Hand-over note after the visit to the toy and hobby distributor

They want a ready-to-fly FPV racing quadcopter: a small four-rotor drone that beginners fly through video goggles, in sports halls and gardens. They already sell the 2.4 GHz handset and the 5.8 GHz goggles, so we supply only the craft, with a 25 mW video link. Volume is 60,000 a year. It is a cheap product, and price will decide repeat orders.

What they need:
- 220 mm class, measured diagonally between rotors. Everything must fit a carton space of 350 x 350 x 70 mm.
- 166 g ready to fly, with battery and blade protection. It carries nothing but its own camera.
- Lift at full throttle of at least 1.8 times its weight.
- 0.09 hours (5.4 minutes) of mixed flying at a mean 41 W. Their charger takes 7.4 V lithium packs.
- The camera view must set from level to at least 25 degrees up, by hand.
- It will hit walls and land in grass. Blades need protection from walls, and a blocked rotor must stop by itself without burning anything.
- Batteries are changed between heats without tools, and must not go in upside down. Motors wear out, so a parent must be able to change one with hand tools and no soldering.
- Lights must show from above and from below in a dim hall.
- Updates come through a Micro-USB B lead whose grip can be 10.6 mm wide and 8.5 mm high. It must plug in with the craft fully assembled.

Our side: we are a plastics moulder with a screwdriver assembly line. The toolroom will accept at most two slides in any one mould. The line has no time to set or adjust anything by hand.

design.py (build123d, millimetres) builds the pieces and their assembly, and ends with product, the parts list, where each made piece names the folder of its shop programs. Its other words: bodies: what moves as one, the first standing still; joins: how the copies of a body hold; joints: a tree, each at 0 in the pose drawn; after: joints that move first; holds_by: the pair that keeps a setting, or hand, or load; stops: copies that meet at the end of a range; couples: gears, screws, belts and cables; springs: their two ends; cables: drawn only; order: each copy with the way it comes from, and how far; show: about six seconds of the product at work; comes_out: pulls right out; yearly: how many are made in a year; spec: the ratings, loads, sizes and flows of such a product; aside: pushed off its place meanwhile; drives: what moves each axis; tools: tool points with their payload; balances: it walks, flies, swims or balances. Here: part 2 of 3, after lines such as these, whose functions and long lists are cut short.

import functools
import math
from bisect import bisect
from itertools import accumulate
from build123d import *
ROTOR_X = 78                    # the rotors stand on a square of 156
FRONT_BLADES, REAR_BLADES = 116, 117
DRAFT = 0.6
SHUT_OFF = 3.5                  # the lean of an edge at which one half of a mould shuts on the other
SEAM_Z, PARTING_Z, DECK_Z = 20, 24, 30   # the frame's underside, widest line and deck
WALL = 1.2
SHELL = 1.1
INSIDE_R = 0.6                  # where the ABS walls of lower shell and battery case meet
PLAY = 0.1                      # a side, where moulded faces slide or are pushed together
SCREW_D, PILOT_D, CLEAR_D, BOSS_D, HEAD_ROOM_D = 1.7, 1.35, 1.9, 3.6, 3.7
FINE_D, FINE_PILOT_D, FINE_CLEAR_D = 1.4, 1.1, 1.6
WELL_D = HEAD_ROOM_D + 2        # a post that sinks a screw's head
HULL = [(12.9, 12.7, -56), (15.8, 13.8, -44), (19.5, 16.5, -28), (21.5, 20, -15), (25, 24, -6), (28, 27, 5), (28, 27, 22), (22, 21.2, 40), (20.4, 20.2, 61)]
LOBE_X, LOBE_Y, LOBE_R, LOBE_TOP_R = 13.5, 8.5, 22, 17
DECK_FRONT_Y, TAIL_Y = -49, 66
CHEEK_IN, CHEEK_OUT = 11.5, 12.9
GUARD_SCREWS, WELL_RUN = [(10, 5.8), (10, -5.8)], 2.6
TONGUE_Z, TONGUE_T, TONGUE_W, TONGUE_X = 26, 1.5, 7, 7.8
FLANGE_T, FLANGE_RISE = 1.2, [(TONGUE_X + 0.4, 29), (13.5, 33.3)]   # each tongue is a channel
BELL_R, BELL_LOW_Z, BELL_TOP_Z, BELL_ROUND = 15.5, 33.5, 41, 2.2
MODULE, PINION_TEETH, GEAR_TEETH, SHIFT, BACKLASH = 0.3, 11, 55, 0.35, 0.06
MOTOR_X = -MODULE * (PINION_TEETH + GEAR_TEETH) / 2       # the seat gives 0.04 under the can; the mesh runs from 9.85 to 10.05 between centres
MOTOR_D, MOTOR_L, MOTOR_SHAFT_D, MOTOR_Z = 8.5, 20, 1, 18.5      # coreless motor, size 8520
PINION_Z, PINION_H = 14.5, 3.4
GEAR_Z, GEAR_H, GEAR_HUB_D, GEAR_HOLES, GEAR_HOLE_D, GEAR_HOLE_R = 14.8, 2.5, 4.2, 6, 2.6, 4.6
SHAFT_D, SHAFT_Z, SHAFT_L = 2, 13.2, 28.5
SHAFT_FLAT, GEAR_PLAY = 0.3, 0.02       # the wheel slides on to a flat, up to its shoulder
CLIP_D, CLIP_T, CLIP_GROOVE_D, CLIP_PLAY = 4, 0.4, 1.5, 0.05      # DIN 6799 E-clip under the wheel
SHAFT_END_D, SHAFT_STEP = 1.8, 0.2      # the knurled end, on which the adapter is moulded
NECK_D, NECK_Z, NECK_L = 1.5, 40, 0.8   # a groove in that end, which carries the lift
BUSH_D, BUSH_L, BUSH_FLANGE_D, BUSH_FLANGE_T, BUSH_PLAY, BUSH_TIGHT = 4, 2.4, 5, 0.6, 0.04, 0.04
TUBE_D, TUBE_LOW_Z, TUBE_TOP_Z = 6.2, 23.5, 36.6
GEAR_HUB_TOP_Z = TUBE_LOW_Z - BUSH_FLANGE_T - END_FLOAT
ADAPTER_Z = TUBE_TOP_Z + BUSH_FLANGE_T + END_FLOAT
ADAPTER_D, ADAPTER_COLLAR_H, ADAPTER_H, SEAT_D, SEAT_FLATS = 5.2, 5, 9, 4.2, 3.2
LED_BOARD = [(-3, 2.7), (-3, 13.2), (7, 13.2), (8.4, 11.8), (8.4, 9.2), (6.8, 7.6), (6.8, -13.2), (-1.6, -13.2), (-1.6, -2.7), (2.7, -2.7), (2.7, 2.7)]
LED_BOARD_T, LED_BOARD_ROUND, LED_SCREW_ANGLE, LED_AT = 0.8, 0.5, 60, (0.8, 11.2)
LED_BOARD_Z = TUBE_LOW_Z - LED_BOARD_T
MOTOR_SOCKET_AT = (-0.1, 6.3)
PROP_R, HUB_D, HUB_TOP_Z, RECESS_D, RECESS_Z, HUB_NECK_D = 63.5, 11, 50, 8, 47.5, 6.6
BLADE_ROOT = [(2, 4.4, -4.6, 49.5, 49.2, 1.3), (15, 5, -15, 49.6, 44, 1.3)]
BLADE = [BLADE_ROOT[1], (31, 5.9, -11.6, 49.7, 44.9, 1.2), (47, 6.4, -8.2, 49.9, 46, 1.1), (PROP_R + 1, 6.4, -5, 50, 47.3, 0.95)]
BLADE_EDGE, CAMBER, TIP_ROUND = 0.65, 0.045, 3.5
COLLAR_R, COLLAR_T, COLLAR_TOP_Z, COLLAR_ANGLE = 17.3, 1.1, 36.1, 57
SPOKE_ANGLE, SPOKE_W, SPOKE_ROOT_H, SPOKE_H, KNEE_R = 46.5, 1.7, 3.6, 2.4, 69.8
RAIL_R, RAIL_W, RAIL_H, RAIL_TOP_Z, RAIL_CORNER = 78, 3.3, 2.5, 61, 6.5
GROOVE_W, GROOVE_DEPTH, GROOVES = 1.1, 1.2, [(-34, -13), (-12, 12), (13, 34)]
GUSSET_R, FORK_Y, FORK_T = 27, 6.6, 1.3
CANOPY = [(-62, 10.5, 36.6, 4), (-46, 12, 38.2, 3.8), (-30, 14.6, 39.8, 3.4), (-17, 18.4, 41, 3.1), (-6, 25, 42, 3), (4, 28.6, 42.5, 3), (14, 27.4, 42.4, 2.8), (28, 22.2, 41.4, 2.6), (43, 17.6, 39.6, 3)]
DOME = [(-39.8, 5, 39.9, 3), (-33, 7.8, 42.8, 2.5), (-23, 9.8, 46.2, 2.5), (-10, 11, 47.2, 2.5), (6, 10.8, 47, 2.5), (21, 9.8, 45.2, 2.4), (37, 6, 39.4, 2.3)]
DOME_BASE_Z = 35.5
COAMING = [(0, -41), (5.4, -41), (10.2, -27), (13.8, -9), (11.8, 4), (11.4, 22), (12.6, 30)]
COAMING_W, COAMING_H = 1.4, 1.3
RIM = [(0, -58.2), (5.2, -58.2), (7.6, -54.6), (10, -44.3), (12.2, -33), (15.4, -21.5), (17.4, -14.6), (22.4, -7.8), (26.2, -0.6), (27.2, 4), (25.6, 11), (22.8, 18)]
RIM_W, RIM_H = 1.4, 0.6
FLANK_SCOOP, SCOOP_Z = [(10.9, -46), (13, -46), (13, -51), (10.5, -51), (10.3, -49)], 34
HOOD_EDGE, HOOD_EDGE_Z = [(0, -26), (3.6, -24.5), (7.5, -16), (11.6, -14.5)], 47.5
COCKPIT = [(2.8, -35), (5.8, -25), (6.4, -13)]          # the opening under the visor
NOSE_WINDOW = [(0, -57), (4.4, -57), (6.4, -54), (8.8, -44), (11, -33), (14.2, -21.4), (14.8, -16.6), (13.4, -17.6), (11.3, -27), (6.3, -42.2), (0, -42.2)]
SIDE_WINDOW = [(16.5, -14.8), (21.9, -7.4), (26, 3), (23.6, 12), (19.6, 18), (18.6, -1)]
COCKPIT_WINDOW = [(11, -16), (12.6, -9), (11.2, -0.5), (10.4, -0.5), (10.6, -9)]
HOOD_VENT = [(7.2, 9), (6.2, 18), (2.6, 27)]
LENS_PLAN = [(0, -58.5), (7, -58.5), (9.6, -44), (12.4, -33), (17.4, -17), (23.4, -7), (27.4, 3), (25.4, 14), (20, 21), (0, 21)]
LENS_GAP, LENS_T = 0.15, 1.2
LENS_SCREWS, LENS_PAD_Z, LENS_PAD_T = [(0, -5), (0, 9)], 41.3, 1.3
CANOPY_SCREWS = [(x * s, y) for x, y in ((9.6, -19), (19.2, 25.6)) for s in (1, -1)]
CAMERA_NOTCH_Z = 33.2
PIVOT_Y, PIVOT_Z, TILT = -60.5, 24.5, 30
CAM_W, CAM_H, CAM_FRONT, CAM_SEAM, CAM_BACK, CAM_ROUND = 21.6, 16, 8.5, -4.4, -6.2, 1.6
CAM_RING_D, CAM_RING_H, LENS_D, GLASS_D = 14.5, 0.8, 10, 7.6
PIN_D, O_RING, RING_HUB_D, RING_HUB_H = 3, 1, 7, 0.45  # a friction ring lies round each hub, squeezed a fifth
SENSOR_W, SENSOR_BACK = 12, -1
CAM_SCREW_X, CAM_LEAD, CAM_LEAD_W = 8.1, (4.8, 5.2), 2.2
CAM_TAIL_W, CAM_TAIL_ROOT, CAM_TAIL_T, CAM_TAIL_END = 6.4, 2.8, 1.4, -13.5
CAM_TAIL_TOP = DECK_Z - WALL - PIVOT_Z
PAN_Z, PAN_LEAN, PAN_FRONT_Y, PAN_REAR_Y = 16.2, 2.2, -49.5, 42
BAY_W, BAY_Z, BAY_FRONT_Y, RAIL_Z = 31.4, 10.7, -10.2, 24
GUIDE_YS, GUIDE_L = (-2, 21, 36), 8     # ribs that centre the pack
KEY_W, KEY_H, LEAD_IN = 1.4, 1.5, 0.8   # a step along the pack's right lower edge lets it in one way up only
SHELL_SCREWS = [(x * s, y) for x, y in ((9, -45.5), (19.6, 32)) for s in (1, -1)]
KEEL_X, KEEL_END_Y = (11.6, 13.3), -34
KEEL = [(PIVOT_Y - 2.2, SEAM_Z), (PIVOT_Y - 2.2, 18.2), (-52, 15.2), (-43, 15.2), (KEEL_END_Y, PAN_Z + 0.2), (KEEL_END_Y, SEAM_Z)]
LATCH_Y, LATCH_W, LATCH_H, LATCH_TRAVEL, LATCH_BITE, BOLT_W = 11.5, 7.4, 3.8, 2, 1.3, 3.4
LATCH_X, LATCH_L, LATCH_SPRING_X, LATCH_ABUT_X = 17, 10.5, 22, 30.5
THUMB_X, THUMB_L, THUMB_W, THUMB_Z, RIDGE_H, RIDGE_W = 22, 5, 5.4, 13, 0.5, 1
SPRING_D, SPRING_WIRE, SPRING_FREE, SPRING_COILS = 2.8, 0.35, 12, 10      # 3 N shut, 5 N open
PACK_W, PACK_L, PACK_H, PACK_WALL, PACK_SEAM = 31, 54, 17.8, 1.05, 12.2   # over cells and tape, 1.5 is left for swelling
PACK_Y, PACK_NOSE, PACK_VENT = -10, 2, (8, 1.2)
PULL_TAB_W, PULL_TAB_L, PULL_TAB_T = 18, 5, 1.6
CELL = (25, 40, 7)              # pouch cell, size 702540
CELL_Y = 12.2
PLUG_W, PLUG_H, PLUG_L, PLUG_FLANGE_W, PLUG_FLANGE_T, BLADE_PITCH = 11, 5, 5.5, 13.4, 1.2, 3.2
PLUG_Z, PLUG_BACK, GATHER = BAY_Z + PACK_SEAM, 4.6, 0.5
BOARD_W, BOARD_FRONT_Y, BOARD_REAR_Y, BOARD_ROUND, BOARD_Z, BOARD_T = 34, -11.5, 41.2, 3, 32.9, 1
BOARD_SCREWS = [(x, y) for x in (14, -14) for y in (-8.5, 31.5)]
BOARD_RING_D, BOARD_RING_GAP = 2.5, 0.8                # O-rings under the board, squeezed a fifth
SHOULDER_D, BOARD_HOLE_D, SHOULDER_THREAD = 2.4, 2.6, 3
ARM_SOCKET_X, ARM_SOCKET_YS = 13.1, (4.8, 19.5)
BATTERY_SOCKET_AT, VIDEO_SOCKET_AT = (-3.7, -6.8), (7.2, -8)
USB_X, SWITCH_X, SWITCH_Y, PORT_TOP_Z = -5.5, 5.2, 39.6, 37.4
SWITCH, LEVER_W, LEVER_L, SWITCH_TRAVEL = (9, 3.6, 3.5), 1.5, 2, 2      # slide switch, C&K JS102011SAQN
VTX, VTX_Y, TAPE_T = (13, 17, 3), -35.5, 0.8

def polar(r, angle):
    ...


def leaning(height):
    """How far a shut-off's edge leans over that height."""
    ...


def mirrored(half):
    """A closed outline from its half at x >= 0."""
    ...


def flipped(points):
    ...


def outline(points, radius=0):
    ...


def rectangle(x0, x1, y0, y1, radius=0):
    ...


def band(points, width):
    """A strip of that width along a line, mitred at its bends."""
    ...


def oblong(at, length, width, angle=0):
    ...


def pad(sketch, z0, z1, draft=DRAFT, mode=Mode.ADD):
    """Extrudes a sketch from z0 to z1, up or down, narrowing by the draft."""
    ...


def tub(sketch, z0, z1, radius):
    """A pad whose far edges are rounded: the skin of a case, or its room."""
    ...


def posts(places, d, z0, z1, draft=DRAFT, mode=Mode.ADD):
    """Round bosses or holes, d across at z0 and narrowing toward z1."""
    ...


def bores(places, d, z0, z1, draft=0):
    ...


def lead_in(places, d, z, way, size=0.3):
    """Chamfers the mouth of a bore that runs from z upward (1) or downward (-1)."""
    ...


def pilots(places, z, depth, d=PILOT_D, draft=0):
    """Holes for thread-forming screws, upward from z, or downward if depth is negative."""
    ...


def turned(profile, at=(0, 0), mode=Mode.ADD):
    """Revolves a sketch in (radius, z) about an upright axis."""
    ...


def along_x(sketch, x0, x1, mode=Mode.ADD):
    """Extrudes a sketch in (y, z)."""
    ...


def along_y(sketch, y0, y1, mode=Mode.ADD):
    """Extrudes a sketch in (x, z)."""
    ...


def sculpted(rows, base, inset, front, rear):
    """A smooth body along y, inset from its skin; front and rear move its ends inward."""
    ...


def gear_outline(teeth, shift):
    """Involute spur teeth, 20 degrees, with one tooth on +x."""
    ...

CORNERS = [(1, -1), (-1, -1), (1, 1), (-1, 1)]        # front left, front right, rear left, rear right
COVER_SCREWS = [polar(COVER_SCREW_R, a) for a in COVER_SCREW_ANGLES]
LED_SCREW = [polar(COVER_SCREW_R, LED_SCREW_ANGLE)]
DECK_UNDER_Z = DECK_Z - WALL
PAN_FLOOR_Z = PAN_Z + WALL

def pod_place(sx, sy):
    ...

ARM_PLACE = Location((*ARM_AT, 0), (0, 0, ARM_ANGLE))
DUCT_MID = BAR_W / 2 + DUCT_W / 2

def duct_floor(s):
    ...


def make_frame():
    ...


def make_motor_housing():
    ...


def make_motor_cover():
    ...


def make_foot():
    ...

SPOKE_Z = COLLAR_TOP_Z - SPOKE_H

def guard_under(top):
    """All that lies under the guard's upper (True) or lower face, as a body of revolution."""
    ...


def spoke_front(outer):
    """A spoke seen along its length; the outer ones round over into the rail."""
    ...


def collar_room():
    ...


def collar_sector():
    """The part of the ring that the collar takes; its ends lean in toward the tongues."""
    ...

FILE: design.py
def make_guard():
    with BuildPart() as side_spoke:
        along_x(spoke_front(True), COLLAR_R - 2, RAIL_R + 1)
        pad(rectangle(0, RAIL_R - 15, -11, -4), SPOKE_Z, RAIL_TOP_Z, 0, Mode.SUBTRACT)
    with BuildPart() as cage:
        along_x(spoke_front(False), GUSSET_R - 2, RAIL_R + 1)
        turned_out = side_spoke.part.rotate(Axis.Z, SPOKE_ANGLE)
        add([turned_out, turned_out.mirror(Plane.XZ)])
        pad(outline([polar(60, SPOKE_ANGLE - 6), (50, 0), polar(60, 6 - SPOKE_ANGLE), polar(100, 6 - SPOKE_ANGLE), (120, 0), polar(100, SPOKE_ANGLE - 6)]), RAIL_TOP_Z, RAIL_TOP_Z - RAIL_H, 0)
        for s in (1, -1):                                                 # the middle spoke forks at its root
            pad(band([(COLLAR_R - 2, s * FORK_Y), (GUSSET_R, 0)], FORK_T), COLLAR_TOP_Z, TONGUE_Z)
        add(guard_under(True), mode=Mode.INTERSECT)
        add(guard_under(False), mode=Mode.SUBTRACT)
    with BuildPart() as guard:
        posts([(0, 0)], 2 * (COLLAR_R + COLLAR_T) + 0.22, COLLAR_TOP_Z, TONGUE_Z)
        add(collar_sector(), mode=Mode.INTERSECT)
        add(collar_room(), mode=Mode.SUBTRACT)
        add(cage.part)
        with BuildPart():                                                 # the tongues: two channels that slide in between frame and housing
            for _, y in GUARD_SCREWS:
                for s in (1, -1):
                    pad(rectangle(TONGUE_X, COLLAR_R + 2, y + s * (TONGUE_W / 2 - FLANGE_T), y + s * TONGUE_W / 2), TONGUE_Z, BELL_LOW_Z)
            along_y(outline([(TONGUE_X + 0.1, TONGUE_Z), *FLANGE_RISE, (COLLAR_R + 3, FLANGE_RISE[-1][1]), (COLLAR_R + 3, TONGUE_Z)]), -COLLAR_R, COLLAR_R, Mode.INTERSECT)
            floor = [(TONGUE_X, TONGUE_Z), (TONGUE_X + 0.05, TONGUE_Z + TONGUE_T - 0.4), (TONGUE_X + 0.6, TONGUE_Z + TONGUE_T), (COLLAR_R + 2, TONGUE_Z + TONGUE_T), (COLLAR_R + 2, TONGUE_Z)]
            for _, y in GUARD_SCREWS:
                along_y(outline(floor), y - TONGUE_W / 2 + FLANGE_T / 2, y + TONGUE_W / 2 - FLANGE_T / 2)
            posts([(0, 0)], 2 * COLLAR_R + 1, TONGUE_Z, COLLAR_TOP_Z, 0, Mode.INTERSECT)
        bores(GUARD_SCREWS, CLEAR_D, TONGUE_Z, TONGUE_Z + TONGUE_T)
        for start, end in GROOVES:
            with BuildSketch(Plane.XY.offset(RAIL_TOP_Z)):
                SlotArc(Edge.make_circle(RAIL_R - RAIL_W / 2 - 0.15, start_angle=start + 0.4, end_angle=end - 0.4), GROOVE_W)
            extrude(amount=-GROOVE_DEPTH, mode=Mode.SUBTRACT)
    return guard.part


# ---------------------------------------------------------------- Propellers
def camber_line(row, hand, t, lift=0):
    """A point of a blade's section, from the leading edge (t = 0) to the trailing edge (1)."""
    r, lead_y, trail_y, lead_z, trail_z, _ = row
    crown = 4 * t * (1 - t) * CAMBER * (lead_y - trail_y)
    return Vector(r, hand * (lead_y + t * (trail_y - lead_y)), lead_z + t * (trail_z - lead_z) + crown + lift - BLADE_EDGE / 2)


def aerofoil(row, hand):
    faces = [[camber_line(row, hand, t, side * thick / 2) for t, thick in ((0, BLADE_EDGE), (0.4, row[5]), (1, BLADE_EDGE))] for side in (1, -1)]
    upper, lower = (Edge.make_spline(points, parameters=[0, 0.4, 1]) for points in faces)
    return Face(Wire([upper, Edge.make_line(faces[0][2], faces[1][2]), lower, Edge.make_line(faces[1][0], faces[0][0])]))


def seat_plan(play=0):
    """The adapter's drive end: round, with two flats."""
    with BuildSketch() as seat:
        Circle(SEAT_D / 2 + play)
        Rectangle(2 * SEAT_D, SEAT_FLATS + 2 * play, mode=Mode.INTERSECT)
    return seat.sketch


def propeller(hand):
    """hand 1 turns anticlockwise, seen from above."""
    seat_z, neck_z = ADAPTER_Z + ADAPTER_H, ADAPTER_Z + ADAPTER_COLLAR_H + 0.1
    with BuildPart() as blade:
        loft([aerofoil(row, hand) for row in BLADE])
        with BuildSketch(Plane.XY.offset(HUB_TOP_Z + 2)) as tip:
            add(outline([(0, hand * 9), (PROP_R - 7, hand * 9), (PROP_R - 1.6, hand * 4.6), (PROP_R, 0), (PROP_R - 0.4, hand * -9), (PROP_R - 9, hand * -20), (0, hand * -20)]))
            fillet(tip.vertices().group_by(Axis.X)[-1], TIP_ROUND * 2)
        extrude(amount=-12, mode=Mode.INTERSECT)
        loft([aerofoil(row, hand) for row in BLADE_ROOT], ruled=True)
    with BuildPart() as prop:
        turned(outline([(0, neck_z), (HUB_NECK_D / 2, neck_z), (HUB_NECK_D / 2 + 0.1, seat_z - 1.2), (HUB_D / 2, RECESS_Z - 0.1), (HUB_D / 2, HUB_TOP_Z - 0.4),
                        (HUB_D / 2 - 0.5, HUB_TOP_Z), (0, HUB_TOP_Z)]))
        add([blade.part, blade.part.rotate(Axis.Z, 180)])
        bores([(0, 0)], RECESS_D, HUB_TOP_Z + 1, RECESS_Z, 4)
        bores([(0, 0)], FINE_CLEAR_D, RECESS_Z, seat_z)
        pad(seat_plan(0.07), neck_z, seat_z, mode=Mode.SUBTRACT)
        lead_in([(0, 0)], SEAT_D + 0.1, neck_z, 1, 0.25)
    return prop.part


def make_propeller_a():
    return propeller(-1)


def make_propeller_b():
    return propeller(1)


# ---------------------------------------------------------------- Drive
def beside_flat(play=0):
    return rectangle(-SHAFT_D, SHAFT_FLAT - SHAFT_D / 2 - play, -SHAFT_D, SHAFT_D)


def make_main_gear():
    top = GEAR_Z + GEAR_H
    with BuildPart() as gear:
        pad(gear_outline(GEAR_TEETH, -SHIFT), GEAR_Z, top, 0)
        bores([(0, 0)], MODULE * GEAR_TEETH - 3, top, GEAR_Z + WALL, 3)
        posts([(0, 0)], GEAR_HUB_D + 0.1, GEAR_Z + WALL, GEAR_HUB_TOP_Z)
        bores([polar(GEAR_HOLE_R, k * 360 / GEAR_HOLES) for k in range(GEAR_HOLES)], GEAR_HOLE_D, GEAR_Z, top)
        with BuildPart(mode=Mode.SUBTRACT):                               # the bore, with the flat that drives it
            posts([(0, 0)], SHAFT_D + GEAR_PLAY, GEAR_Z, GEAR_HUB_TOP_Z, 0)
            posts([(0, 0)], SHAFT_D + 0.4, GEAR_HUB_TOP_Z, GEAR_HUB_TOP_Z - 0.3, 45)
            pad(beside_flat(GEAR_PLAY / 2), GEAR_Z, GEAR_HUB_TOP_Z, 0, Mode.SUBTRACT)
    return gear.part


def make_pinion():              # the motor's shaft is knurled under it, and drawn plain
    with BuildPart() as pinion:
        pad(gear_outline(PINION_TEETH, SHIFT), PINION_Z, PINION_Z + PINION_H, 0)
        bores([(0, 0)], MOTOR_SHAFT_D - 0.03, PINION_Z, PINION_Z + PINION_H)
        lead_in([(0, 0)], MOTOR_SHAFT_D - 0.03, PINION_Z + PINION_H, -1, 0.15)
    return pinion.part


def shaft_profile():
    low, top, r, end, point = SHAFT_Z, SHAFT_Z + SHAFT_L, SHAFT_D / 2, SHAFT_END_D / 2, 0.25
    return [(0, low), (r - point, low), (r, low + point), (r, ADAPTER_Z - SHAFT_STEP), (end, ADAPTER_Z), (end, top - point), (end - point, top), (0, top)]


CLIP_GROOVE, NECK = (CLIP_GROOVE_D, GEAR_Z - CLIP_PLAY - CLIP_T, GEAR_Z), (NECK_D, NECK_Z, NECK_Z + NECK_L)      # diameter, from, to


@functools.cache
def shaft_body():
    """The shaft with its two grooves, before the flat is ground."""
    with BuildPart() as shaft:
        turned(outline(shaft_profile()))
        for d, low, top in (CLIP_GROOVE, NECK):
            turned(rectangle(d / 2, SHAFT_D, low, top), mode=Mode.SUBTRACT)
    return shaft.part


def make_rotor_shaft():         # journal and flat are ground; the knurl under the adapter is drawn plain
    with BuildPart() as shaft:
        add(shaft_body())
        pad(beside_flat(), SHAFT_Z, GEAR_HUB_TOP_Z, 0, Mode.SUBTRACT)
    return shaft.part


def make_propeller_adapter():   # its underside on z = 0
    with BuildPart() as adapter:
        posts([(0, 0)], ADAPTER_D, 0, ADAPTER_COLLAR_H)
        pad(seat_plan(0.02), ADAPTER_COLLAR_H, ADAPTER_H)
        chamfer(adapter.faces().sort_by(Axis.Z)[-1].edges(), 0.25)
        add(shaft_body().moved(Pos(0, 0, -ADAPTER_Z)), mode=Mode.SUBTRACT)
        pilots([(0, 0)], ADAPTER_H, SHAFT_Z + SHAFT_L - ADAPTER_Z - ADAPTER_H, FINE_PILOT_D)
    return adapter.part


def make_led_board():
    with BuildPart() as board:
        pad(outline(LED_BOARD, LED_BOARD_ROUND), 0, LED_BOARD_T, 0)
        bores(LED_SCREW, FINE_CLEAR_D, 0, LED_BOARD_T)
    return board.part


# ---------------------------------------------------------------- Canopy
@functools.cache
def canopy_body(inset=0):
    """The canopy's skin; inset, a room that is open below and at the nose."""
    rear = CANOPY[-1][0] - max(inset, 0)
    with BuildPart() as body:
        add(sculpted(CANOPY, DECK_Z - (inset > 0), inset, -(inset > 0), -0.5))
        along_x(outline([(rear + 0.05, DECK_Z - 2), (rear + 5, DECK_Z - 2), (rear + 5, HUB_TOP_Z), (rear - 0.5, HUB_TOP_Z)]), -ROTOR_X, ROTOR_X, Mode.SUBTRACT)
    return body.part


@functools.cache
def dome_body(inset=0):
    return sculpted(DOME, DOME_BASE_Z - (inset > 0), inset, inset, inset)


@functools.cache
def hood_body(inset=0):
    """The dome behind the visor."""
    with BuildPart() as hood:
        add(dome_body(inset))
        pad(visor_plan(), HOOD_EDGE_Z, DOME_BASE_Z - 2, SHUT_OFF, Mode.SUBTRACT)
    return hood.part


def visor_plan(gap=0):
    edge = [(x, y - gap) for x, y in HOOD_EDGE]
    return outline(mirrored([(0, DOME[0][0] - 2), (edge[-1][0], DOME[0][0] - 2), *edge[::-1]]))


@functools.cache
def canopy_windows():
    """The nose and side windows, and the hood's two vents."""
    with BuildPart() as windows:
        for window in (mirrored(NOSE_WINDOW), SIDE_WINDOW, flipped(SIDE_WINDOW)):
            pad(outline(window, 0.6), BELL_TOP_Z + 4, DECK_Z + 3, 0)
        for window in (COCKPIT_WINDOW, flipped(COCKPIT_WINDOW)):
            pad(outline(window, 0.15), BELL_TOP_Z + 4, DECK_Z + 3, 0)
        for vent in (HOOD_VENT, flipped(HOOD_VENT)):
            pad(band(vent, 1.5), HUB_TOP_Z, LENS_PAD_Z + 0.4, 0)
    return windows.part


@functools.cache
def canopy_notches():
    """Room for the camera, and the ports for USB plug and switch in the rear wall."""
    nose, rear = CANOPY[0][0], CANOPY[-1][0]
    with BuildPart() as notches:
        along_x(outline([(nose - 2, DECK_Z - 1), (nose - 2, CAMERA_NOTCH_Z + 2.9), (nose + 3, CAMERA_NOTCH_Z), (DECK_FRONT_Y - 3, CAMERA_NOTCH_Z), (DECK_FRONT_Y + 2, DECK_Z - 1)]), -CHEEK_OUT, CHEEK_OUT)
        for x, half in ((USB_X, 5), (SWITCH_X, 4.3)):
            pad(rectangle(x - half, x + half, rear - 3, rear + 0.6), DECK_Z - 1, PORT_TOP_Z, SHUT_OFF)
    return notches.part


@functools.cache
def canopy_scoops():
    with BuildPart() as scoops:
        for scoop in (FLANK_SCOOP, flipped(FLANK_SCOOP)):
            pad(outline(scoop), BELL_TOP_Z, SCOOP_Z)
    return scoops.part


def make_canopy():
    with BuildPart() as rim:                                              # a bead round the nose and side windows
        pad(band(flipped(RIM[:0:-1]) + RIM[1:], RIM_W), DECK_Z + 1, HUB_TOP_Z - 5, 0)
        add(canopy_body(-RIM_H), mode=Mode.INTERSECT)
    with BuildPart() as coaming:
        pad(band(flipped(COAMING[:0:-1]) + COAMING[1:], COAMING_W), DOME_BASE_Z, HUB_TOP_Z, 0)
        add(canopy_body(-COAMING_H), mode=Mode.INTERSECT)
    with BuildPart() as bosses:
        posts(CANOPY_SCREWS, BOSS_D + 0.5, HUB_TOP_Z - 5, DECK_Z, 1)
        add(canopy_body(SHELL / 2), mode=Mode.INTERSECT)
    with BuildPart() as hood_bosses:
        posts(LENS_SCREWS, BOSS_D + 0.3, HUB_TOP_Z, LENS_PAD_Z, 1)
        add(dome_body(SHELL / 2), mode=Mode.INTERSECT)
    with BuildPart() as canopy:
        add(canopy_body())
        add(hood_body())
        add(coaming.part)
        add(rim.part)
        add(canopy_body(SHELL), mode=Mode.SUBTRACT)
        add(hood_body(SHELL), mode=Mode.SUBTRACT)
        pad(outline(mirrored(COCKPIT), 0.8), LENS_PAD_Z + 1.4, DOME_BASE_Z, 0, Mode.SUBTRACT)
        add(canopy_windows(), mode=Mode.SUBTRACT)
        add(canopy_notches(), mode=Mode.SUBTRACT)
        add(canopy_scoops(), mode=Mode.SUBTRACT)
        add([bosses.part, hood_bosses.part])
        for places, z, depth in ((CANOPY_SCREWS[:2], DECK_Z, 8.4), (CANOPY_SCREWS[2:], DECK_Z, 5.4), (LENS_SCREWS, LENS_PAD_Z, 4.3)):
            pilots(places, z, depth, PILOT_D + 0.05, DRAFT)
    return canopy.part


def make_visor():
    with BuildPart() as visor:
        add(dome_body())
        add(dome_body(SHELL), mode=Mode.SUBTRACT)
        pad(visor_plan(0.2), HOOD_EDGE_Z, DOME_BASE_Z - 2, SHUT_OFF, Mode.INTERSECT)
        add(canopy_body(-0.05), mode=Mode.SUBTRACT)
    return visor.part


LENS_INSET = SHELL + LENS_GAP


def make_light_lens():
    with BuildPart() as lens:
        add(canopy_body(LENS_INSET))
        add(canopy_body(LENS_INSET + LENS_T), mode=Mode.SUBTRACT)
        pad(outline(mirrored(LENS_PLAN)), HUB_TOP_Z, CAMERA_NOTCH_Z + 0.4, 0, Mode.INTERSECT)
        posts(LENS_SCREWS, BOSS_D + 1, LENS_PAD_Z - LENS_PAD_T, LENS_PAD_Z)
        bores(LENS_SCREWS, CLEAR_D, DECK_Z, LENS_PAD_Z)
        bores(LENS_SCREWS, HEAD_ROOM_D, DECK_Z, LENS_PAD_Z - LENS_PAD_T)      # flat seats for the screws' heads
        bores(CANOPY_SCREWS[:2], BOSS_D + 0.7, HUB_TOP_Z, DECK_Z)
    return lens.part


# ---------------------------------------------------------------- Camera
def cam_plan(inset=0):
    return rectangle(-CAM_W / 2 + inset, CAM_W / 2 - inset, -CAM_H / 2 + inset, CAM_H / 2 - inset, max(CAM_ROUND - inset, 0.5))


CAMERA_PLACE = Location((0, PIVOT_Y, PIVOT_Z), (90 - TILT, 0, 0))
CAM_SCREWS = [(CAM_SCREW_X, 0), (-CAM_SCREW_X, 0)]


def make_camera_housing():
    with BuildPart() as housing:
        pad(cam_plan(), 0, CAM_FRONT)
        pad(cam_plan(), 0, CAM_SEAM)
        fillet(housing.faces().sort_by(Axis.Z)[-1].edges(), 0.8)
        posts([(0, 0)], CAM_RING_D, CAM_FRONT, CAM_FRONT + CAM_RING_H, 20)
        with Locations(Plane.YZ):
            Cylinder(PIN_D / 2, 2 * CHEEK_OUT - 0.2)
        chamfer([e for e in housing.edges().filter_by(GeomType.CIRCLE) if abs(e.arc_center.X) > CHEEK_IN], 0.25)
        crown = CAM_W / 2 + RING_HUB_H                                    # the friction rings' hubs
        revolve(outline([(-crown, 0), (crown, 0), (crown - 0.07, RING_HUB_D / 2), (0.07 - crown, RING_HUB_D / 2)]), Axis.X)
        pad(cam_plan(SHELL), CAM_SEAM, CAM_FRONT - SHELL, mode=Mode.SUBTRACT)
        for x, y in CAM_SCREWS:
            with BuildPart():
                pad(oblong((x * 1.2, y), 0.4 * abs(x) + 3.3, 3.3), CAM_FRONT - SHELL, CAM_SEAM)
                pad(cam_plan(SHELL / 2), CAM_SEAM, CAM_FRONT, 0, Mode.INTERSECT)
        for x, s in ((x, s) for x in (-4.5, 4.5) for s in (1, -1)):
            pad(rectangle(x - 0.5, x + 0.5, s * (SENSOR_W / 2 + PLAY), s * (CAM_H / 2 - SHELL / 2)), CAM_FRONT - SHELL, 0)
        pilots(CAM_SCREWS, CAM_SEAM, 8, FINE_PILOT_D)
        bores([(0, 0)], LENS_D + 0.2, CAM_FRONT + CAM_RING_H, CAM_FRONT - SHELL)
    return housing.part


def make_camera_lid():
    floor = CAM_BACK + SHELL
    with BuildPart() as lid:
        pad(cam_plan(0.03), CAM_SEAM, CAM_BACK, 2)
        fillet(lid.faces().sort_by(Axis.Z)[0].edges(), 0.8)
        pad(cam_plan(SHELL), CAM_SEAM, floor, 2, Mode.SUBTRACT)
        posts(CAM_SCREWS, BOSS_D, floor, CAM_SEAM)
        posts([(0, s * (SENSOR_W / 2 - 1.4)) for s in (1, -1)], 1.8, floor, SENSOR_BACK)
        for s in (1, -1):                                                 # tabs that locate the lid in the housing
            for x in (SENSOR_W / 2 + 0.6, -SENSOR_W / 2 - 3.2):
                pad(rectangle(x, x + 2.6, s * (CAM_H / 2 - SHELL - 1.2), s * (CAM_H / 2 - SHELL - PLAY)), floor, CAM_SEAM + 1.2)
        with BuildPart():                                                 # the tail, which meets both stops
            root, top = CAM_TAIL_TOP - CAM_TAIL_ROOT, CAM_TAIL_TOP + 0.06
            pad(rectangle(-CAM_TAIL_W / 2, CAM_TAIL_W / 2, root, top), CAM_BACK, CAM_TAIL_END)
            along_x(outline([(root, CAM_BACK), (top, CAM_BACK), (top, CAM_TAIL_END), (CAM_TAIL_TOP - CAM_TAIL_T, CAM_TAIL_END)]), -CAM_W, CAM_W, Mode.INTERSECT)
        bores(CAM_SCREWS, FINE_CLEAR_D, CAM_BACK, CAM_SEAM)
        x, y = CAM_LEAD                                                   # the lead is laid into a notch in the rim
        pad(oblong((x, y + CAM_H / 4), CAM_H / 2 + CAM_LEAD_W, CAM_LEAD_W, 90), CAM_BACK, CAM_SEAM, mode=Mode.SUBTRACT)
    return lid.part


# ---------------------------------------------------------------- Lower shell and latch
def hull_half_width(y):
    (x0, _, y0), (x1, _, y1) = next(pair for pair in zip(HULL, HULL[1:]) if pair[1][2] >= y)
    return x0 + (x1 - x0) * (y - y0) / (y1 - y0)


def key_step(wall, floor, face, top):
    """A step along a right lower edge, in (x, z), rounded where it runs out into floor and wall."""
    lean, wall, floor = KEY_H * math.tan(math.radians(DRAFT)), wall - 0.02, floor - 0.02
    corners = [(0, floor), (face, floor), (face - lean, top), (wall, top), (wall - lean, top + KEY_H)]
    with BuildSketch() as section:
        add(outline([*corners, (-BAY_W, top + KEY_H), (-BAY_W, floor - 2), (0, floor - 2)]))
        fillet([section.vertices().sort_by_distance((*corner, 0))[0] for corner in corners[1:4]], INSIDE_R)
    return section.sketch


def behind_pan(inset=0):
    """All that lies behind the pan's rear face, which leans because the bay's mouth is in it."""
    rear, high = PAN_REAR_Y - inset, SEAM_Z
    with BuildPart() as block:
        along_x(outline([(rear - leaning(high), SEAM_Z - high), (TAIL_Y, SEAM_Z - high), (TAIL_Y, SEAM_Z + high), (rear + leaning(high), SEAM_Z + high)]), -ROTOR_X, ROTOR_X)
    return block.part


@functools.cache
def pan_dish(inset=0):
    """The shallow pan that closes the hull."""
    side, floor = inset * 1.15, PAN_Z + inset
    lean = PAN_LEAN * (SEAM_Z - floor) / (SEAM_Z - PAN_Z)
    ys = [PAN_FRONT_Y, *(row[2] for row in HULL if PAN_FRONT_Y < row[2] < PAN_REAR_Y - 3), PAN_REAR_Y]
    ends = lambda by: [by, *[0] * (len(ys) - 2), -by]
    plan = lambda by, short: outline(mirrored([(hull_half_width(y) - 0.07 - by, y + d) for y, d in zip(ys, ends(short))]))
    with BuildPart() as dish:
        loft([Plane.XY.offset(SEAM_Z) * plan(side, inset), Plane.XY.offset(floor) * plan(side + lean, inset + 0.1)], ruled=True)
        for x in (LOBE_X, -LOBE_X):
            rim = LOBE_R - 0.07 - side
            turned(outline([(0, SEAM_Z), (rim, SEAM_Z), (rim - lean, floor), (0, floor)]), (x, LOBE_Y))
        add(behind_pan(inset), mode=Mode.SUBTRACT)
    return dish.part


@functools.cache
def pan_body(inset=0):
    """The pan with the battery's belly under it."""
    half, radius, floor = BAY_W / 2 + WALL - inset + 0.06, WALL + INSIDE_R - inset, PAN_Z + inset
    with BuildPart() as pan:
        add(pan_dish(inset))
        add(tub(rectangle(-half, half, BAY_FRONT_Y - WALL + inset - 0.06, PAN_REAR_Y + 3, radius + 0.2), floor, BAY_Z - WALL + inset, radius))
        add(behind_pan(inset), mode=Mode.SUBTRACT)
        root = [edge for edge in pan.edges().filter_by_position(Axis.Z, floor - 0.01, floor + 0.01) if abs(edge.center().X) < half + 0.01 and BAY_FRONT_Y - 2 * WALL < edge.center().Y < PAN_REAR_Y - 3]
        fillet(root, INSIDE_R)
    return pan.part


@functools.cache
def bay_room():
    """The bay, with the ledge that keys the pack and a lead-in to its floor."""
    half, mouth, ledge_z = BAY_W / 2 + 0.13, PAN_REAR_Y - leaning(SEAM_Z - BAY_Z), BAY_Z + KEY_H - 2 * PLAY
    with BuildPart() as ledge:
        along_y(key_step((RAIL_Z + 0.5 - ledge_z) * math.tan(math.radians(DRAFT)) - half, BAY_Z, KEY_W - PACK_W / 2 - 2 * PLAY, ledge_z), BAY_FRONT_Y - 1, PAN_REAR_Y)
        pad(rectangle(-BAY_W, 0, BAY_FRONT_Y - 2, mouth - 1.7), BAY_Z - 1, SEAM_Z, mode=Mode.INTERSECT)
    with BuildPart() as room:
        add(tub(rectangle(-half, half, BAY_FRONT_Y - 0.13, PAN_REAR_Y + 3, INSIDE_R + 0.2), RAIL_Z + 0.5, BAY_Z, INSIDE_R))
        add(ledge.part, mode=Mode.SUBTRACT)
        along_x(outline([(mouth - 1.5, BAY_Z), (mouth + 0.5, BAY_Z), (mouth + 0.5, BAY_Z - LEAD_IN - 0.15)]), INSIDE_R + 0.1 - BAY_W / 2, BAY_W / 2 - INSIDE_R - 0.1)
    return room.part

def make_lower_shell():
    rail, prong_x = BAY_W / 2 + WALL + 0.1, (CHEEK_IN + 0.2, CHEEK_OUT - 0.05)
    with BuildPart() as keel:
        pad(rectangle(*KEEL_X, KEEL[0][0], KEEL_END_Y), SEAM_Z, KEEL[2][1])
        along_x(outline(KEEL), 0, CAM_W, Mode.INTERSECT)
    with BuildPart() as rails:                                            # the bay's rails and front wall
        pad(rectangle(-rail, rail, BAY_FRONT_Y - WALL - 0.1, PAN_REAR_Y - 0.25), PAN_Z + WALL / 2, RAIL_Z)
        fillet(rails.edges().filter_by(lambda edge: edge.bounding_box().size.Z > 1).sort_by(Axis.Y)[:2], WALL + INSIDE_R + 0.2)
    with BuildPart() as room:
        add(pan_dish(WALL))
        add(rails.part, mode=Mode.SUBTRACT)
        fillet(room.faces().sort_by(Axis.Z)[0].edges(), INSIDE_R)
    with BuildPart() as shell:
        add(pan_body())
        add([keel.part, keel.part.mirror(Plane.YZ), rails.part])
        add(room.part, mode=Mode.SUBTRACT)
        pad(rectangle(-rail + 1.3, rail - 1.3, BAY_FRONT_Y - 3, BAY_FRONT_Y + 1), RAIL_Z + 0.5, PLUG_Z - PLUG_H / 2, mode=Mode.SUBTRACT)
        # wells for the four screws
        posts(SHELL_SCREWS, WELL_D + 0.2, PAN_Z + WALL / 2, SEAM_Z)
        add(bay_room(), mode=Mode.SUBTRACT)
        bores(SHELL_SCREWS, HEAD_ROOM_D, PAN_Z, SEAM_Z - WALL, DRAFT)
        bores(SHELL_SCREWS, CLEAR_D, SEAM_Z - WALL, SEAM_Z)
        # ribs that centre the pack within 0.1
        face, back = PACK_W / 2 + PLAY - PACK_SEAM * math.tan(math.radians(DRAFT)), BAY_W / 2 + WALL / 2
        for y in GUIDE_YS:
            rib = [(back, y - GUIDE_L / 2), (face, y - 1), (face, y + 1), (back, y + GUIDE_L / 2)]
            for plan in (rib, flipped(rib)):
                pad(outline(plan), BAY_Z, RAIL_Z - 0.3)
        # a driver reaches the canopy's screws through these holes
        bores(CANOPY_SCREWS, HEAD_ROOM_D, PAN_Z - INSIDE_R, PAN_FLOOR_Z + INSIDE_R)
        # the keels run on inside as ribs; prongs on them close the slots of the camera's pins
        for s in (1, -1):
            with BuildPart():
                pad(rectangle(s * KEEL_X[0], s * (KEEL_X[0] + WALL), PAN_FRONT_Y + WALL / 2, KEEL_END_Y), PAN_Z + WALL / 2, SEAM_Z)
                add(pan_body(WALL / 2), mode=Mode.INTERSECT)
            pad(rectangle(s * prong_x[0], s * prong_x[1], PIVOT_Y - PIN_D / 2 + 0.05, PIVOT_Y + PIN_D / 2 - 0.05), SEAM_Z, PIVOT_Z - PIN_D / 2 - PLAY)
        # the camera's stop at full tilt
        _, stop_y, stop_z = (CAMERA_PLACE * Pos(0, CAM_TAIL_TOP - CAM_TAIL_T, CAM_TAIL_END)).position
        pad(rectangle(-0.7, 0.7, PAN_FRONT_Y + 0.7, stop_y + 1.5), PAN_FLOOR_Z, stop_z)
        # the latch's guides, abutment, gate and slot
        guide = LATCH_W / 2 + 0.15
        pad(rectangle(rail - 0.5, LATCH_ABUT_X + WALL, LATCH_Y - guide - SHELL, LATCH_Y + guide + SHELL), PAN_FLOOR_Z, PAN_FLOOR_Z + LATCH_H)
        pad(rectangle(LATCH_X - 0.04, LATCH_ABUT_X + 0.07, LATCH_Y - guide - 0.07, LATCH_Y + guide + 0.07), RAIL_Z + 0.1, PAN_FLOOR_Z, mode=Mode.SUBTRACT)
        pad(rectangle(BAY_W / 2 - 1, LATCH_X + 1, LATCH_Y - BOLT_W / 2 - 0.25, LATCH_Y + BOLT_W / 2 + 0.25), RAIL_Z + 0.1, PAN_FLOOR_Z, mode=Mode.SUBTRACT)
        pad(rectangle(THUMB_X - 0.3, THUMB_X + THUMB_L + LATCH_TRAVEL, LATCH_Y - THUMB_W / 2 - 0.2, LATCH_Y + THUMB_W / 2 + 0.2), PAN_FLOOR_Z, PAN_Z, 0, Mode.SUBTRACT)
    return shell.part


def make_battery_latch():
    low, top, tip = PAN_FLOOR_Z, PAN_FLOOR_Z + LATCH_H, PACK_W / 2 - LATCH_BITE
    half = BOLT_W / 2
    with BuildPart() as latch:
        pad(rectangle(LATCH_X - 0.1, LATCH_X + LATCH_L, -LATCH_W / 2, LATCH_W / 2), low, top)
        pad(outline([(LATCH_X, -half), (LATCH_X, half), (tip + 1.9, half), (tip, half - 1.9), (tip, -half)]), low, top)
        # the thumb tab, with three ridges
        pad(rectangle(THUMB_X, THUMB_X + THUMB_L, -THUMB_W / 2, THUMB_W / 2, 0.5), low, THUMB_Z)
        for k in (-1, 0, 1):
            pad(oblong((THUMB_X + THUMB_L / 2 + k * (THUMB_L / 2 - 0.7), 0), THUMB_W - 0.8, RIDGE_W, 90), THUMB_Z, THUMB_Z - RIDGE_H, 15)
        # the spring's pocket; bolt and tab are cored
        pad(rectangle(LATCH_SPRING_X - 0.04, LATCH_X + LATCH_L + 1, -SPRING_D / 2 - 0.15, SPRING_D / 2 + 0.15), top, top - SPRING_D - 0.1, mode=Mode.SUBTRACT)
        pad(rectangle(LATCH_X + 1.1, LATCH_SPRING_X - WALL, WALL - LATCH_W / 2, LATCH_W / 2 - WALL, 0.4), top, low + WALL, 2, Mode.SUBTRACT)
        pad(rectangle(THUMB_X + WALL, THUMB_X + THUMB_L - WALL, -1.1, 1.1, 0.4), top - SPRING_D, THUMB_Z + WALL, 2, Mode.SUBTRACT)
    return latch.part


def make_latch_spring():
    with BuildPart() as spring:
        posts([(0, 0)], SPRING_D, 0, LATCH_ABUT_X - LATCH_SPRING_X, 0)
        bores([(0, 0)], SPRING_D - 2 * SPRING_WIRE, 0, LATCH_ABUT_X - LATCH_SPRING_X)
    return spring.part


# ---------------------------------------------------------------- Battery case: front face on y = 0, underside on z = 0
def pack_plan(inset=0):
    """The case's outline, with a lead-in at the front corners."""
    x, front, rear = PACK_W / 2 - inset, inset, PACK_L - inset
    nose = PACK_NOSE - inset * math.tan(math.radians(30))
    return outline(mirrored([(x - nose, front), (x, front + nose), (x, rear)]), PACK_WALL + INSIDE_R + 0.2 - inset)


def pack_groove(inset=0):
    """The latch's groove in the tray's left side."""
    y, wide = LATCH_Y - PACK_Y, BOLT_W / 2 + 0.4 + inset
    with BuildPart() as groove:
        pad(rectangle(PACK_W / 2 - LATCH_BITE - 0.33 - inset, PACK_W, y - wide - 0.13, y + wide + 0.13, 0.5 + inset), -0.1, PACK_SEAM + 0.1)
    return groove.part


@functools.cache
def plug_window():
    with BuildPart() as window:
        along_y(rectangle(-PLUG_W / 2 - PLAY, PLUG_W / 2 + PLAY, PACK_SEAM - PLUG_H / 2, PACK_SEAM + PLUG_H / 2 + 2 * PLAY), -0.3, PACK_WALL + 0.3)
    return window.part


def pack_key(inset=0):
    """The step along the right lower edge."""
    side, top = inset - PACK_W / 2, KEY_H + inset
    with BuildPart() as key:
        along_y(key_step(side + (PACK_SEAM - top) * math.tan(math.radians(DRAFT)), inset, side + KEY_W, top), -1, PACK_L + 1)
    return key.part


@functools.cache
def tray_body(inset=0):
    """The tray's skin; inset, its room."""
    with BuildPart() as body:
        add(tub(pack_plan(inset), PACK_SEAM, inset, PACK_WALL + INSIDE_R - inset))
        add([pack_groove(inset), pack_key(inset)], mode=Mode.SUBTRACT)
    return body.part


def make_battery_tray():
    inside = PACK_W / 2 - PACK_WALL
    with BuildPart() as tray:
        add(tray_body())
        pad(rectangle(-PULL_TAB_W / 2, PULL_TAB_W / 2, PACK_L - 4, PACK_L + PULL_TAB_L, 1.5), PULL_TAB_T, 0)    # the pull tab, with a lip to grip
        add(tray_body(PACK_WALL), mode=Mode.SUBTRACT)
        pad(oblong((0, PACK_L + PULL_TAB_L - 0.9), 15, WALL), PULL_TAB_T, PULL_TAB_T + WALL, 5)
        for s in (1, -1):                                                 # ribs behind the connector, and pegs that locate the lid
            pad(rectangle(s * 3, s * 4, PACK_WALL + PLUG_FLANGE_T + 0.05, PLUG_L + 1.2), PACK_WALL, PACK_SEAM - PLUG_H / 2)
            for front, top in ((PACK_WALL + PLUG_FLANGE_T + 0.03, PACK_SEAM), (PACK_WALL / 2, PACK_SEAM - PLUG_H / 2)):     # under the flange, its rib is tied to the front wall
                pad(rectangle(s * (PLUG_W / 2 + 0.1), s * (PLUG_W / 2 + 1.3), front, PLUG_L), PACK_WALL, top)
            for y in (6, PACK_L - 9):
                pad(rectangle(s * (inside - 1.2), s * (inside + PACK_WALL / 2), y, y + 3), PACK_WALL, PACK_SEAM)
                pad(rectangle(s * (inside - 1), s * (inside - PLAY), y + 0.2, y + 2.8), PACK_SEAM, PACK_SEAM + 1.5, 3)
        add([plug_window(), pack_key()], mode=Mode.SUBTRACT)
    return tray.part


def make_battery_lid():
    with BuildPart() as lid:
        add(tub(pack_plan(), PACK_SEAM, PACK_H, PACK_WALL + INSIDE_R))
        add(tub(pack_plan(PACK_WALL), PACK_SEAM, PACK_H - PACK_WALL, INSIDE_R), mode=Mode.SUBTRACT)
        add(plug_window(), mode=Mode.SUBTRACT)
        for s in (1, -1):                                                 # vents, over the protection module
            pad(oblong((s * PACK_W / 5, PLUG_L + 2.5), *PACK_VENT), PACK_H, PACK_H - PACK_WALL, 0, Mode.SUBTRACT)
    return lid.part


def make_flight_board():
    with BuildPart() as board:
        pad(rectangle(-BOARD_W / 2, BOARD_W / 2, BOARD_FRONT_Y, BOARD_REAR_Y, BOARD_ROUND), 0, BOARD_T, 0)
        bores(BOARD_SCREWS, BOARD_HOLE_D, 0, BOARD_T)
    return board.part


# ---------------------------------------------------------------- Bought parts, to their outer sizes
def tapping_screw(d, length):
    """Cross-recess pan-head screw for plastics."""
    head, high = round(1.9 * d, 1), 0.83 * d
    with BuildPart() as screw:
        turned(outline([(0, -length), (0.09 * d, -length), (d / 2, 0.8 * d - length), (d / 2, 0), (head / 2, 0), (head / 2, 0.58 * high), (0.65 * d, high), (0, high)]))
        for angle in (0, 90):
            pad(oblong((0, 0), d, 0.22 * d, angle), high, 0.45 * high, 0, Mode.SUBTRACT)
    return screw.part


def shoulder_screw():
    """Its shoulder seats on the boss, and so sets the squeeze of the O-ring under the board."""
    seat, head, high = -BOARD_T - BOARD_RING_GAP, 3.8, 1
    with BuildPart() as screw:
        turned(outline([(0, seat - SHOULDER_THREAD), (FINE_D / 2 - 0.25, seat - SHOULDER_THREAD), (FINE_D / 2, seat - SHOULDER_THREAD + 0.4), (FINE_D / 2, seat), (SHOULDER_D / 2, seat),
                        (SHOULDER_D / 2, 0), (head / 2, 0), (head / 2, 0.6 * high), (head / 2 - 0.4, high), (0, high)]))
        for angle in (0, 90):
            pad(oblong((0, 0), SCREW_D, 0.4, angle), high, 0.3 * high, 0, Mode.SUBTRACT)
    return screw.part


def slab(w, y0, y1, z0, z1, radius=0):
    with BuildPart() as part:
        pad(rectangle(-w / 2, w / 2, y0, y1, radius), z0, z1, 0)
    return part.part


def make_motor():
    top = MOTOR_Z + MOTOR_L
    with BuildPart() as can:
        posts([(0, 0)], MOTOR_D, MOTOR_Z, top, 0)
        chamfer(can.edges().filter_by(GeomType.CIRCLE), 0.25)
        bores([(0, 0)], MOTOR_D - 0.9, MOTOR_Z + 1.5, top - 3)
        bores([(0, 0)], MOTOR_SHAFT_D + 0.03, MOTOR_Z, top - 1.5)
        for s in (1, -1):
            pad(rectangle(s * 0.3, s * 0.7, -0.8, 0.8), top, top + 0.9, 0)
    return can.part


def make_motor_rotor():
    top = MOTOR_Z + MOTOR_L
    with BuildPart() as rotor:
        posts([(0, 0)], MOTOR_SHAFT_D, PINION_Z, top - 1.6, 0)
        posts([(0, 0)], MOTOR_D - 1.3, MOTOR_Z + 1.6, top - 3.1, 0)
    return rotor.part


def make_bush():
    with BuildPart() as bush:
        posts([(0, 0)], BUSH_FLANGE_D, 0, BUSH_FLANGE_T, 0)
        posts([(0, 0)], BUSH_D, 0, -BUSH_L, 0)
        chamfer(bush.faces().sort_by(Axis.Z)[0].edges(), 0.2)
        bores([(0, 0)], SHAFT_D + BUSH_PLAY, -BUSH_L, BUSH_FLANGE_T)
    return bush.part


def make_shaft_clip():
    with BuildPart() as clip:
        posts([(0, 0)], CLIP_D, 0, CLIP_T, 0)
        bores([(0, 0)], CLIP_GROOVE_D, 0, CLIP_T)
        pad(rectangle(-CLIP_D, 0, -0.64, 0.64), 0, CLIP_T, 0, Mode.SUBTRACT)
    return clip.part


def o_ring(bore):
    with BuildPart() as ring:
        Torus((bore + O_RING) / 2, O_RING / 2)
    return ring.part


def make_camera():
    with BuildPart() as camera:
        pad(rectangle(-SENSOR_W / 2, SENSOR_W / 2, -SENSOR_W / 2, SENSOR_W / 2, 0.6), SENSOR_BACK, CAM_FRONT - SHELL, 0)
        posts([(0, 0)], LENS_D, CAM_FRONT - SHELL, CAM_FRONT + CAM_RING_H + 0.5, 0)
        chamfer(camera.faces().sort_by(Axis.Z)[-1].edges(), 0.4)
        bores([(0, 0)], GLASS_D, CAM_FRONT, CAM_FRONT + CAM_RING_H + 0.5)
    return camera.part


def make_camera_glass():
    rim = CAM_FRONT + CAM_RING_H
    with BuildSketch() as profile:
        with BuildLine():
            Polyline((0, rim + 1.3), (0, CAM_FRONT), (GLASS_D / 2, CAM_FRONT), (GLASS_D / 2, rim))
            TangentArc((0, rim + 1.3), (GLASS_D / 2, rim), tangent=(1, 0))
        make_face()
    with BuildPart() as glass:
        turned(profile.sketch)
    return glass.part


def make_video_transmitter():
    w, length, high = VTX
    with BuildPart() as module:
        pad(rectangle(-w / 2, w / 2, -length / 2, length / 2, 0.8), 0, BOARD_T, 0)
        pad(rectangle(-w / 2 + 1, w / 2 - 1, -length / 2 + 1.5, length / 2 - 5, 0.5), BOARD_T, high, 0)
    return module.part


def make_switch():
    w, deep, high = SWITCH
    with BuildPart() as case:
        pad(rectangle(-w / 2, w / 2, -deep / 2, deep / 2), 0, high, 0)
        pad(rectangle(-(SWITCH_TRAVEL + 2 * LEVER_W) / 2, (SWITCH_TRAVEL + 2 * LEVER_W) / 2, 0.4 - deep / 2, deep / 2 - 0.4), 0.95, high - 0.95, 0, Mode.SUBTRACT)
        pad(rectangle(-(SWITCH_TRAVEL + LEVER_W) / 2 - 0.1, (SWITCH_TRAVEL + LEVER_W) / 2 + 0.1, 0, deep / 2), 0.95, high - 0.95, 0, Mode.SUBTRACT)
    return case.part


def make_switch_lever():
    _, deep, high = SWITCH
    with BuildPart() as lever:
        pad(rectangle(-LEVER_W, LEVER_W, 0.45 - deep / 2, deep / 2 - 0.45), 1, high - 1, 0)
        pad(rectangle(-LEVER_W / 2, LEVER_W / 2, 0, deep / 2 + LEVER_L), 1, high - 1, 0)
    return lever.part


BLADES_X = (-BLADE_PITCH, 0, BLADE_PITCH)             # minus, balance tap, plus


def make_blade_plug():          # its mating face on y = 0
    with BuildPart() as plug:
        pad(rectangle(-PLUG_W / 2, PLUG_W / 2, -PLUG_BACK, 0), -PLUG_H / 2, PLUG_H / 2, 0)
        pad(rectangle(-PLUG_FLANGE_W / 2, PLUG_FLANGE_W / 2, -2.6 - PLUG_FLANGE_T / 2, -2.6 + PLUG_FLANGE_T / 2), -2, PLUG_H / 2, 0)
        for x in BLADES_X:
            pad(outline([(x - 0.25, 0), (x + 0.25, 0), (x + 0.25, 3.4), (x + 0.1, 4), (x - 0.1, 4), (x - 0.25, 3.4)]), -1.5, 1.5, 0)
    return plug.part


def make_pack_receptacle():     # its mating face on y = 0
    with BuildPart() as receptacle:
        pad(rectangle(-PLUG_W / 2, PLUG_W / 2, 0, PLUG_L), -PLUG_H / 2, PLUG_H / 2, 0)
        pad(rectangle(-PLUG_FLANGE_W / 2, PLUG_FLANGE_W / 2, PACK_WALL + 0.03, PACK_WALL + PLUG_FLANGE_T), -PLUG_H / 2, PLUG_H / 2, 0)
        for x in BLADES_X:
            pad(rectangle(x - 0.25, x + 0.25, 0, 4.4), -1.7, 1.7, 0, Mode.SUBTRACT)
            loft([Plane.XZ.offset(-y) * rectangle(x - 0.25 - more, x + 0.25 + more, -1.7 - more, 1.7 + more) for y, more in ((0, GATHER), (2 * GATHER, 0))], mode=Mode.SUBTRACT)
    return receptacle.part


# Wire-to-board connectors: (width, back, mouth, height, plug's width), mouth toward +y, from the footprint's origin
PICO_LOCK_5 = (11.2, -2.8, 3.3, 2, 8.2)               # Molex Pico-Lock 1.5 mm, 5 ways
PICO_LOCK_4 = (11.9, -3.4, 4.1, 2, 8.8)               # Molex Pico-Lock 2.0 mm, 4 ways
JST_SH_3 = (5, -1.7, 2.6, 2.9, 3.8)                   # JST SH 1.0 mm, 3 ways
EZMATE_2 = (4.2, -2, 2.5, 1.5, 3.2)                   # Molex Pico-EZmate 1.2 mm, 2 ways
PLUG_OUT, PLUG_GRIP = 1.2, 0.04


def socket(size):
    w, back, mouth, high, inner = size
    with BuildPart() as header:
        pad(rectangle(-w / 2, w / 2, back, mouth), 0, high, 0)
        pad(rectangle(-inner / 2, inner / 2, back + 1.4, mouth), 0.25, high - 0.25, 0, Mode.SUBTRACT)
        pad(rectangle(0.6, 1.2, back + 1.4, mouth), 0.25, 0.55, 0)      # the key
    return header.part


def plug(size):
    w, back, mouth, high, inner = size
    with BuildPart() as housing:
        pad(rectangle(-(inner + PLUG_GRIP) / 2, (inner + PLUG_GRIP) / 2, back + 1.4, mouth), 0.25, high - 0.25, 0)
        pad(rectangle(-inner / 2 - 0.5, inner / 2 + 0.5, mouth, mouth + PLUG_OUT), 0.1, high, 0)
        pad(rectangle(0.55, 1.25, back + 1.4, mouth), 0.25, 0.6, 0, Mode.SUBTRACT)
    return housing.part


def make_motor_socket():        # the plug snaps in from the open face, and its leads leave toward +y
    w, back, mouth, high, inner = EZMATE_2
    with BuildPart() as header:
        pad(rectangle(-w / 2, w / 2, back, mouth), 0, high - 0.1, 0)
        pad(rectangle(-inner / 2, inner / 2, back + 0.6, mouth - 0.4), 0.25, high, 0, Mode.SUBTRACT)
        pad(rectangle(0.4 - inner / 2, inner / 2 - 0.4, 0, mouth), 0.25, high, 0, Mode.SUBTRACT)
    return header.part


def make_motor_plug():
    _, back, mouth, high, inner = EZMATE_2
    with BuildPart() as housing:
        pad(rectangle(-(inner + PLUG_GRIP) / 2, (inner + PLUG_GRIP) / 2, back + 0.6, mouth - 0.4), 0.25, high, 0)
        pad(rectangle(0.45 - inner / 2, inner / 2 - 0.45, 0, mouth), 0.25, high, 0)
    return housing.part


# ---------------------------------------------------------------- Places
PODS = [pod_place(*corner) for corner in CORNERS]
NAMES = ["front left", "front right", "rear left", "rear right"]
SPINS = [-1, 1, 1, -1]          # 1: anticlockwise, seen from above
BLADE_ANGLES = [180 - FRONT_BLADES, FRONT_BLADES, REAR_BLADES, 180 - REAR_BLADES]
HUBS = [Location((sx * ROTOR_X, sy * ROTOR_X, 0), (0, 0, angle)) for (sx, sy), angle in zip(CORNERS, BLADE_ANGLES)]
MOTORS = [pod * Pos(MOTOR_X, 0) for pod in PODS]
PACK_PLACE = Pos(0, PACK_Y, BAY_Z)
BOARD_TOP_Z = BOARD_Z + BOARD_T
ARM_SOCKETS = [Location((sx * ARM_SOCKET_X, ARM_SOCKET_YS[sy > 0], BOARD_TOP_Z), (0, 0, -90 * sx)) for sx, sy in CORNERS]
BATTERY_SOCKET, VIDEO_SOCKET = (Location((*at, BOARD_TOP_Z), (0, 0, 180)) for at in (BATTERY_SOCKET_AT, VIDEO_SOCKET_AT))
VTX_TOP_Z, VTX_PADS_Y = DECK_Z + TAPE_T + BOARD_T, VTX_Y + VTX[1] / 2 - 1.5
CAMERA_SOCKET = Pos(3.6, VTX_Y + VTX[1] / 2 - JST_SH_3[2], VTX_TOP_Z)
SPRING_Z = PAN_FLOOR_Z + LATCH_H - SPRING_D / 2 - 0.1
UP = Rot(180, 0, 0)             # a screw that is driven from below
MOTOR_SOCKET = Location((*MOTOR_SOCKET_AT, LED_BOARD_Z), (0, 0, -90)) * UP


def in_duct(sx, sy, s, across, high):
    """A point in an arm's duct: s along it, from its middle line and its lower edge."""
    x, y, z = (ARM_PLACE * Pos(s, DUCT_MID + across, duct_floor(s) + high)).position
    return Vector(sx * x, sy * y, z)


if __name__ == "__main__":
    housing, cover, foot, guard, led_board = make_motor_housing(), make_motor_cover(), make_foot(), make_guard(), make_led_board()
    motor, motor_rotor, pinion, gear, shaft = make_motor(), make_motor_rotor(), make_pinion(), make_main_gear(), make_rotor_shaft()
    bush, adapter = make_bush(), make_propeller_adapter()
    shaft_clip, motor_socket, motor_plug = make_shaft_clip(), make_motor_socket(), make_motor_plug()
    friction_ring, board_ring = o_ring(RING_HUB_D), o_ring(BOARD_RING_D)
    propeller_a, propeller_b = make_propeller_a(), make_propeller_b()
    short_screw, long_screw = tapping_screw(SCREW_D, 5), tapping_screw(SCREW_D, 7)
    fine_screw, camera_screw = tapping_screw(FINE_D, 5), tapping_screw(FINE_D, 8)
    board_screw, cell = shoulder_screw(), slab(CELL[0], 0, CELL[1], 0, CELL[2], 1.5)
    arm_socket, arm_plug, video_socket, video_plug = socket(PICO_LOCK_5), plug(PICO_LOCK_5), socket(JST_SH_3), plug(JST_SH_3)
    assembly = Compound(children=[
        Location() * make_frame(),  # Frame-1
        *[pod * housing for pod in PODS],  # Motor housing
        *[pod * cover for pod in PODS],  # Motor cover
        *[pod * foot for pod in PODS],  # Foot
        *[pod * guard for pod in PODS],  # Guard
        *[place * motor for place in MOTORS],  # Motor
        *[place * motor_rotor for place in MOTORS],  # Motor rotor
        *[place * pinion for place in MOTORS],  # Pinion
        *[pod * gear for pod in PODS],  # Main gear
        *[pod * shaft for pod in PODS],  # Rotor shaft
        *[pod * Pos(0, 0, GEAR_Z - CLIP_T - CLIP_PLAY / 2) * shaft_clip for pod in PODS],  # Shaft clip
        *[pod * place * bush for pod in PODS for place in (Pos(0, 0, TUBE_TOP_Z), Pos(0, 0, TUBE_LOW_Z) * UP)],  # Bush
        *[hub * Pos(0, 0, ADAPTER_Z) * adapter for hub in HUBS],  # Propeller adapter
        *[hub * propeller_a for hub, spin in zip(HUBS, SPINS) if spin < 0],  # Propeller A
        *[hub * propeller_b for hub, spin in zip(HUBS, SPINS) if spin > 0],  # Propeller B
        *[hub * Pos(0, 0, RECESS_Z) * fine_screw for hub in HUBS],  # Propeller screw
        *[pod * Pos(0, 0, LED_BOARD_Z) * led_board for pod in PODS],  # LED board
        *[pod * Pos(*LED_SCREW[0], LED_BOARD_Z) * UP * fine_screw for pod in PODS],  # LED screw
        *[pod * MOTOR_SOCKET * motor_socket for pod in PODS],  # Motor socket
        *[pod * MOTOR_SOCKET * motor_plug for pod in PODS],  # Motor plug
        *[pod * Pos(x, y, TONGUE_Z - WALL) * UP * long_screw for pod in PODS for x, y in GUARD_SCREWS],  # Guard screw
        *[pod * Pos(x, y, SEAM_Z - WALL) * UP * long_screw for pod in PODS for x, y in COVER_SCREWS],  # Cover screw
        Location() * make_canopy(),  # Canopy-1
        Location() * make_visor(),  # Visor-1
        Location() * make_light_lens(),  # Light lens-1
        *[Pos(x, y, LENS_PAD_Z - LENS_PAD_T) * UP * short_screw for x, y in LENS_SCREWS],  # Lens screw
        *[Pos(x, y, DECK_UNDER_Z) * UP * short_screw for x, y in CANOPY_SCREWS],  # Canopy screw
        CAMERA_PLACE * make_camera_housing(),  # Camera housing-1
        CAMERA_PLACE * make_camera_lid(),  # Camera lid-1
        CAMERA_PLACE * make_camera(),  # Camera-1
        CAMERA_PLACE * make_camera_glass(),  # Camera glass-1
        *[CAMERA_PLACE * Pos(x, y, CAM_BACK) * UP * camera_screw for x, y in CAM_SCREWS],  # Camera screw
        *[Location((s * (CAM_W / 2 + CHEEK_IN) / 2, PIVOT_Y, PIVOT_Z), (0, 90, 0)) * friction_ring for s in (1, -1)],  # Friction ring
        Location() * make_lower_shell(),  # Lower shell-1
        *[Pos(x, y, SEAM_Z - WALL) * UP * short_screw for x, y in SHELL_SCREWS],  # Shell screw
        Pos(0, LATCH_Y) * make_battery_latch(),  # Battery latch-1
        Location((LATCH_SPRING_X, LATCH_Y, SPRING_Z), (0, 90, 0)) * make_latch_spring(),  # Latch spring-1
        PACK_PLACE * make_battery_tray(),  # Battery tray-1
        PACK_PLACE * make_battery_lid(),  # Battery lid-1
        *[PACK_PLACE * Pos(0, CELL_Y, PACK_WALL + k * CELL[2]) * cell for k in range(2)],  # Cell
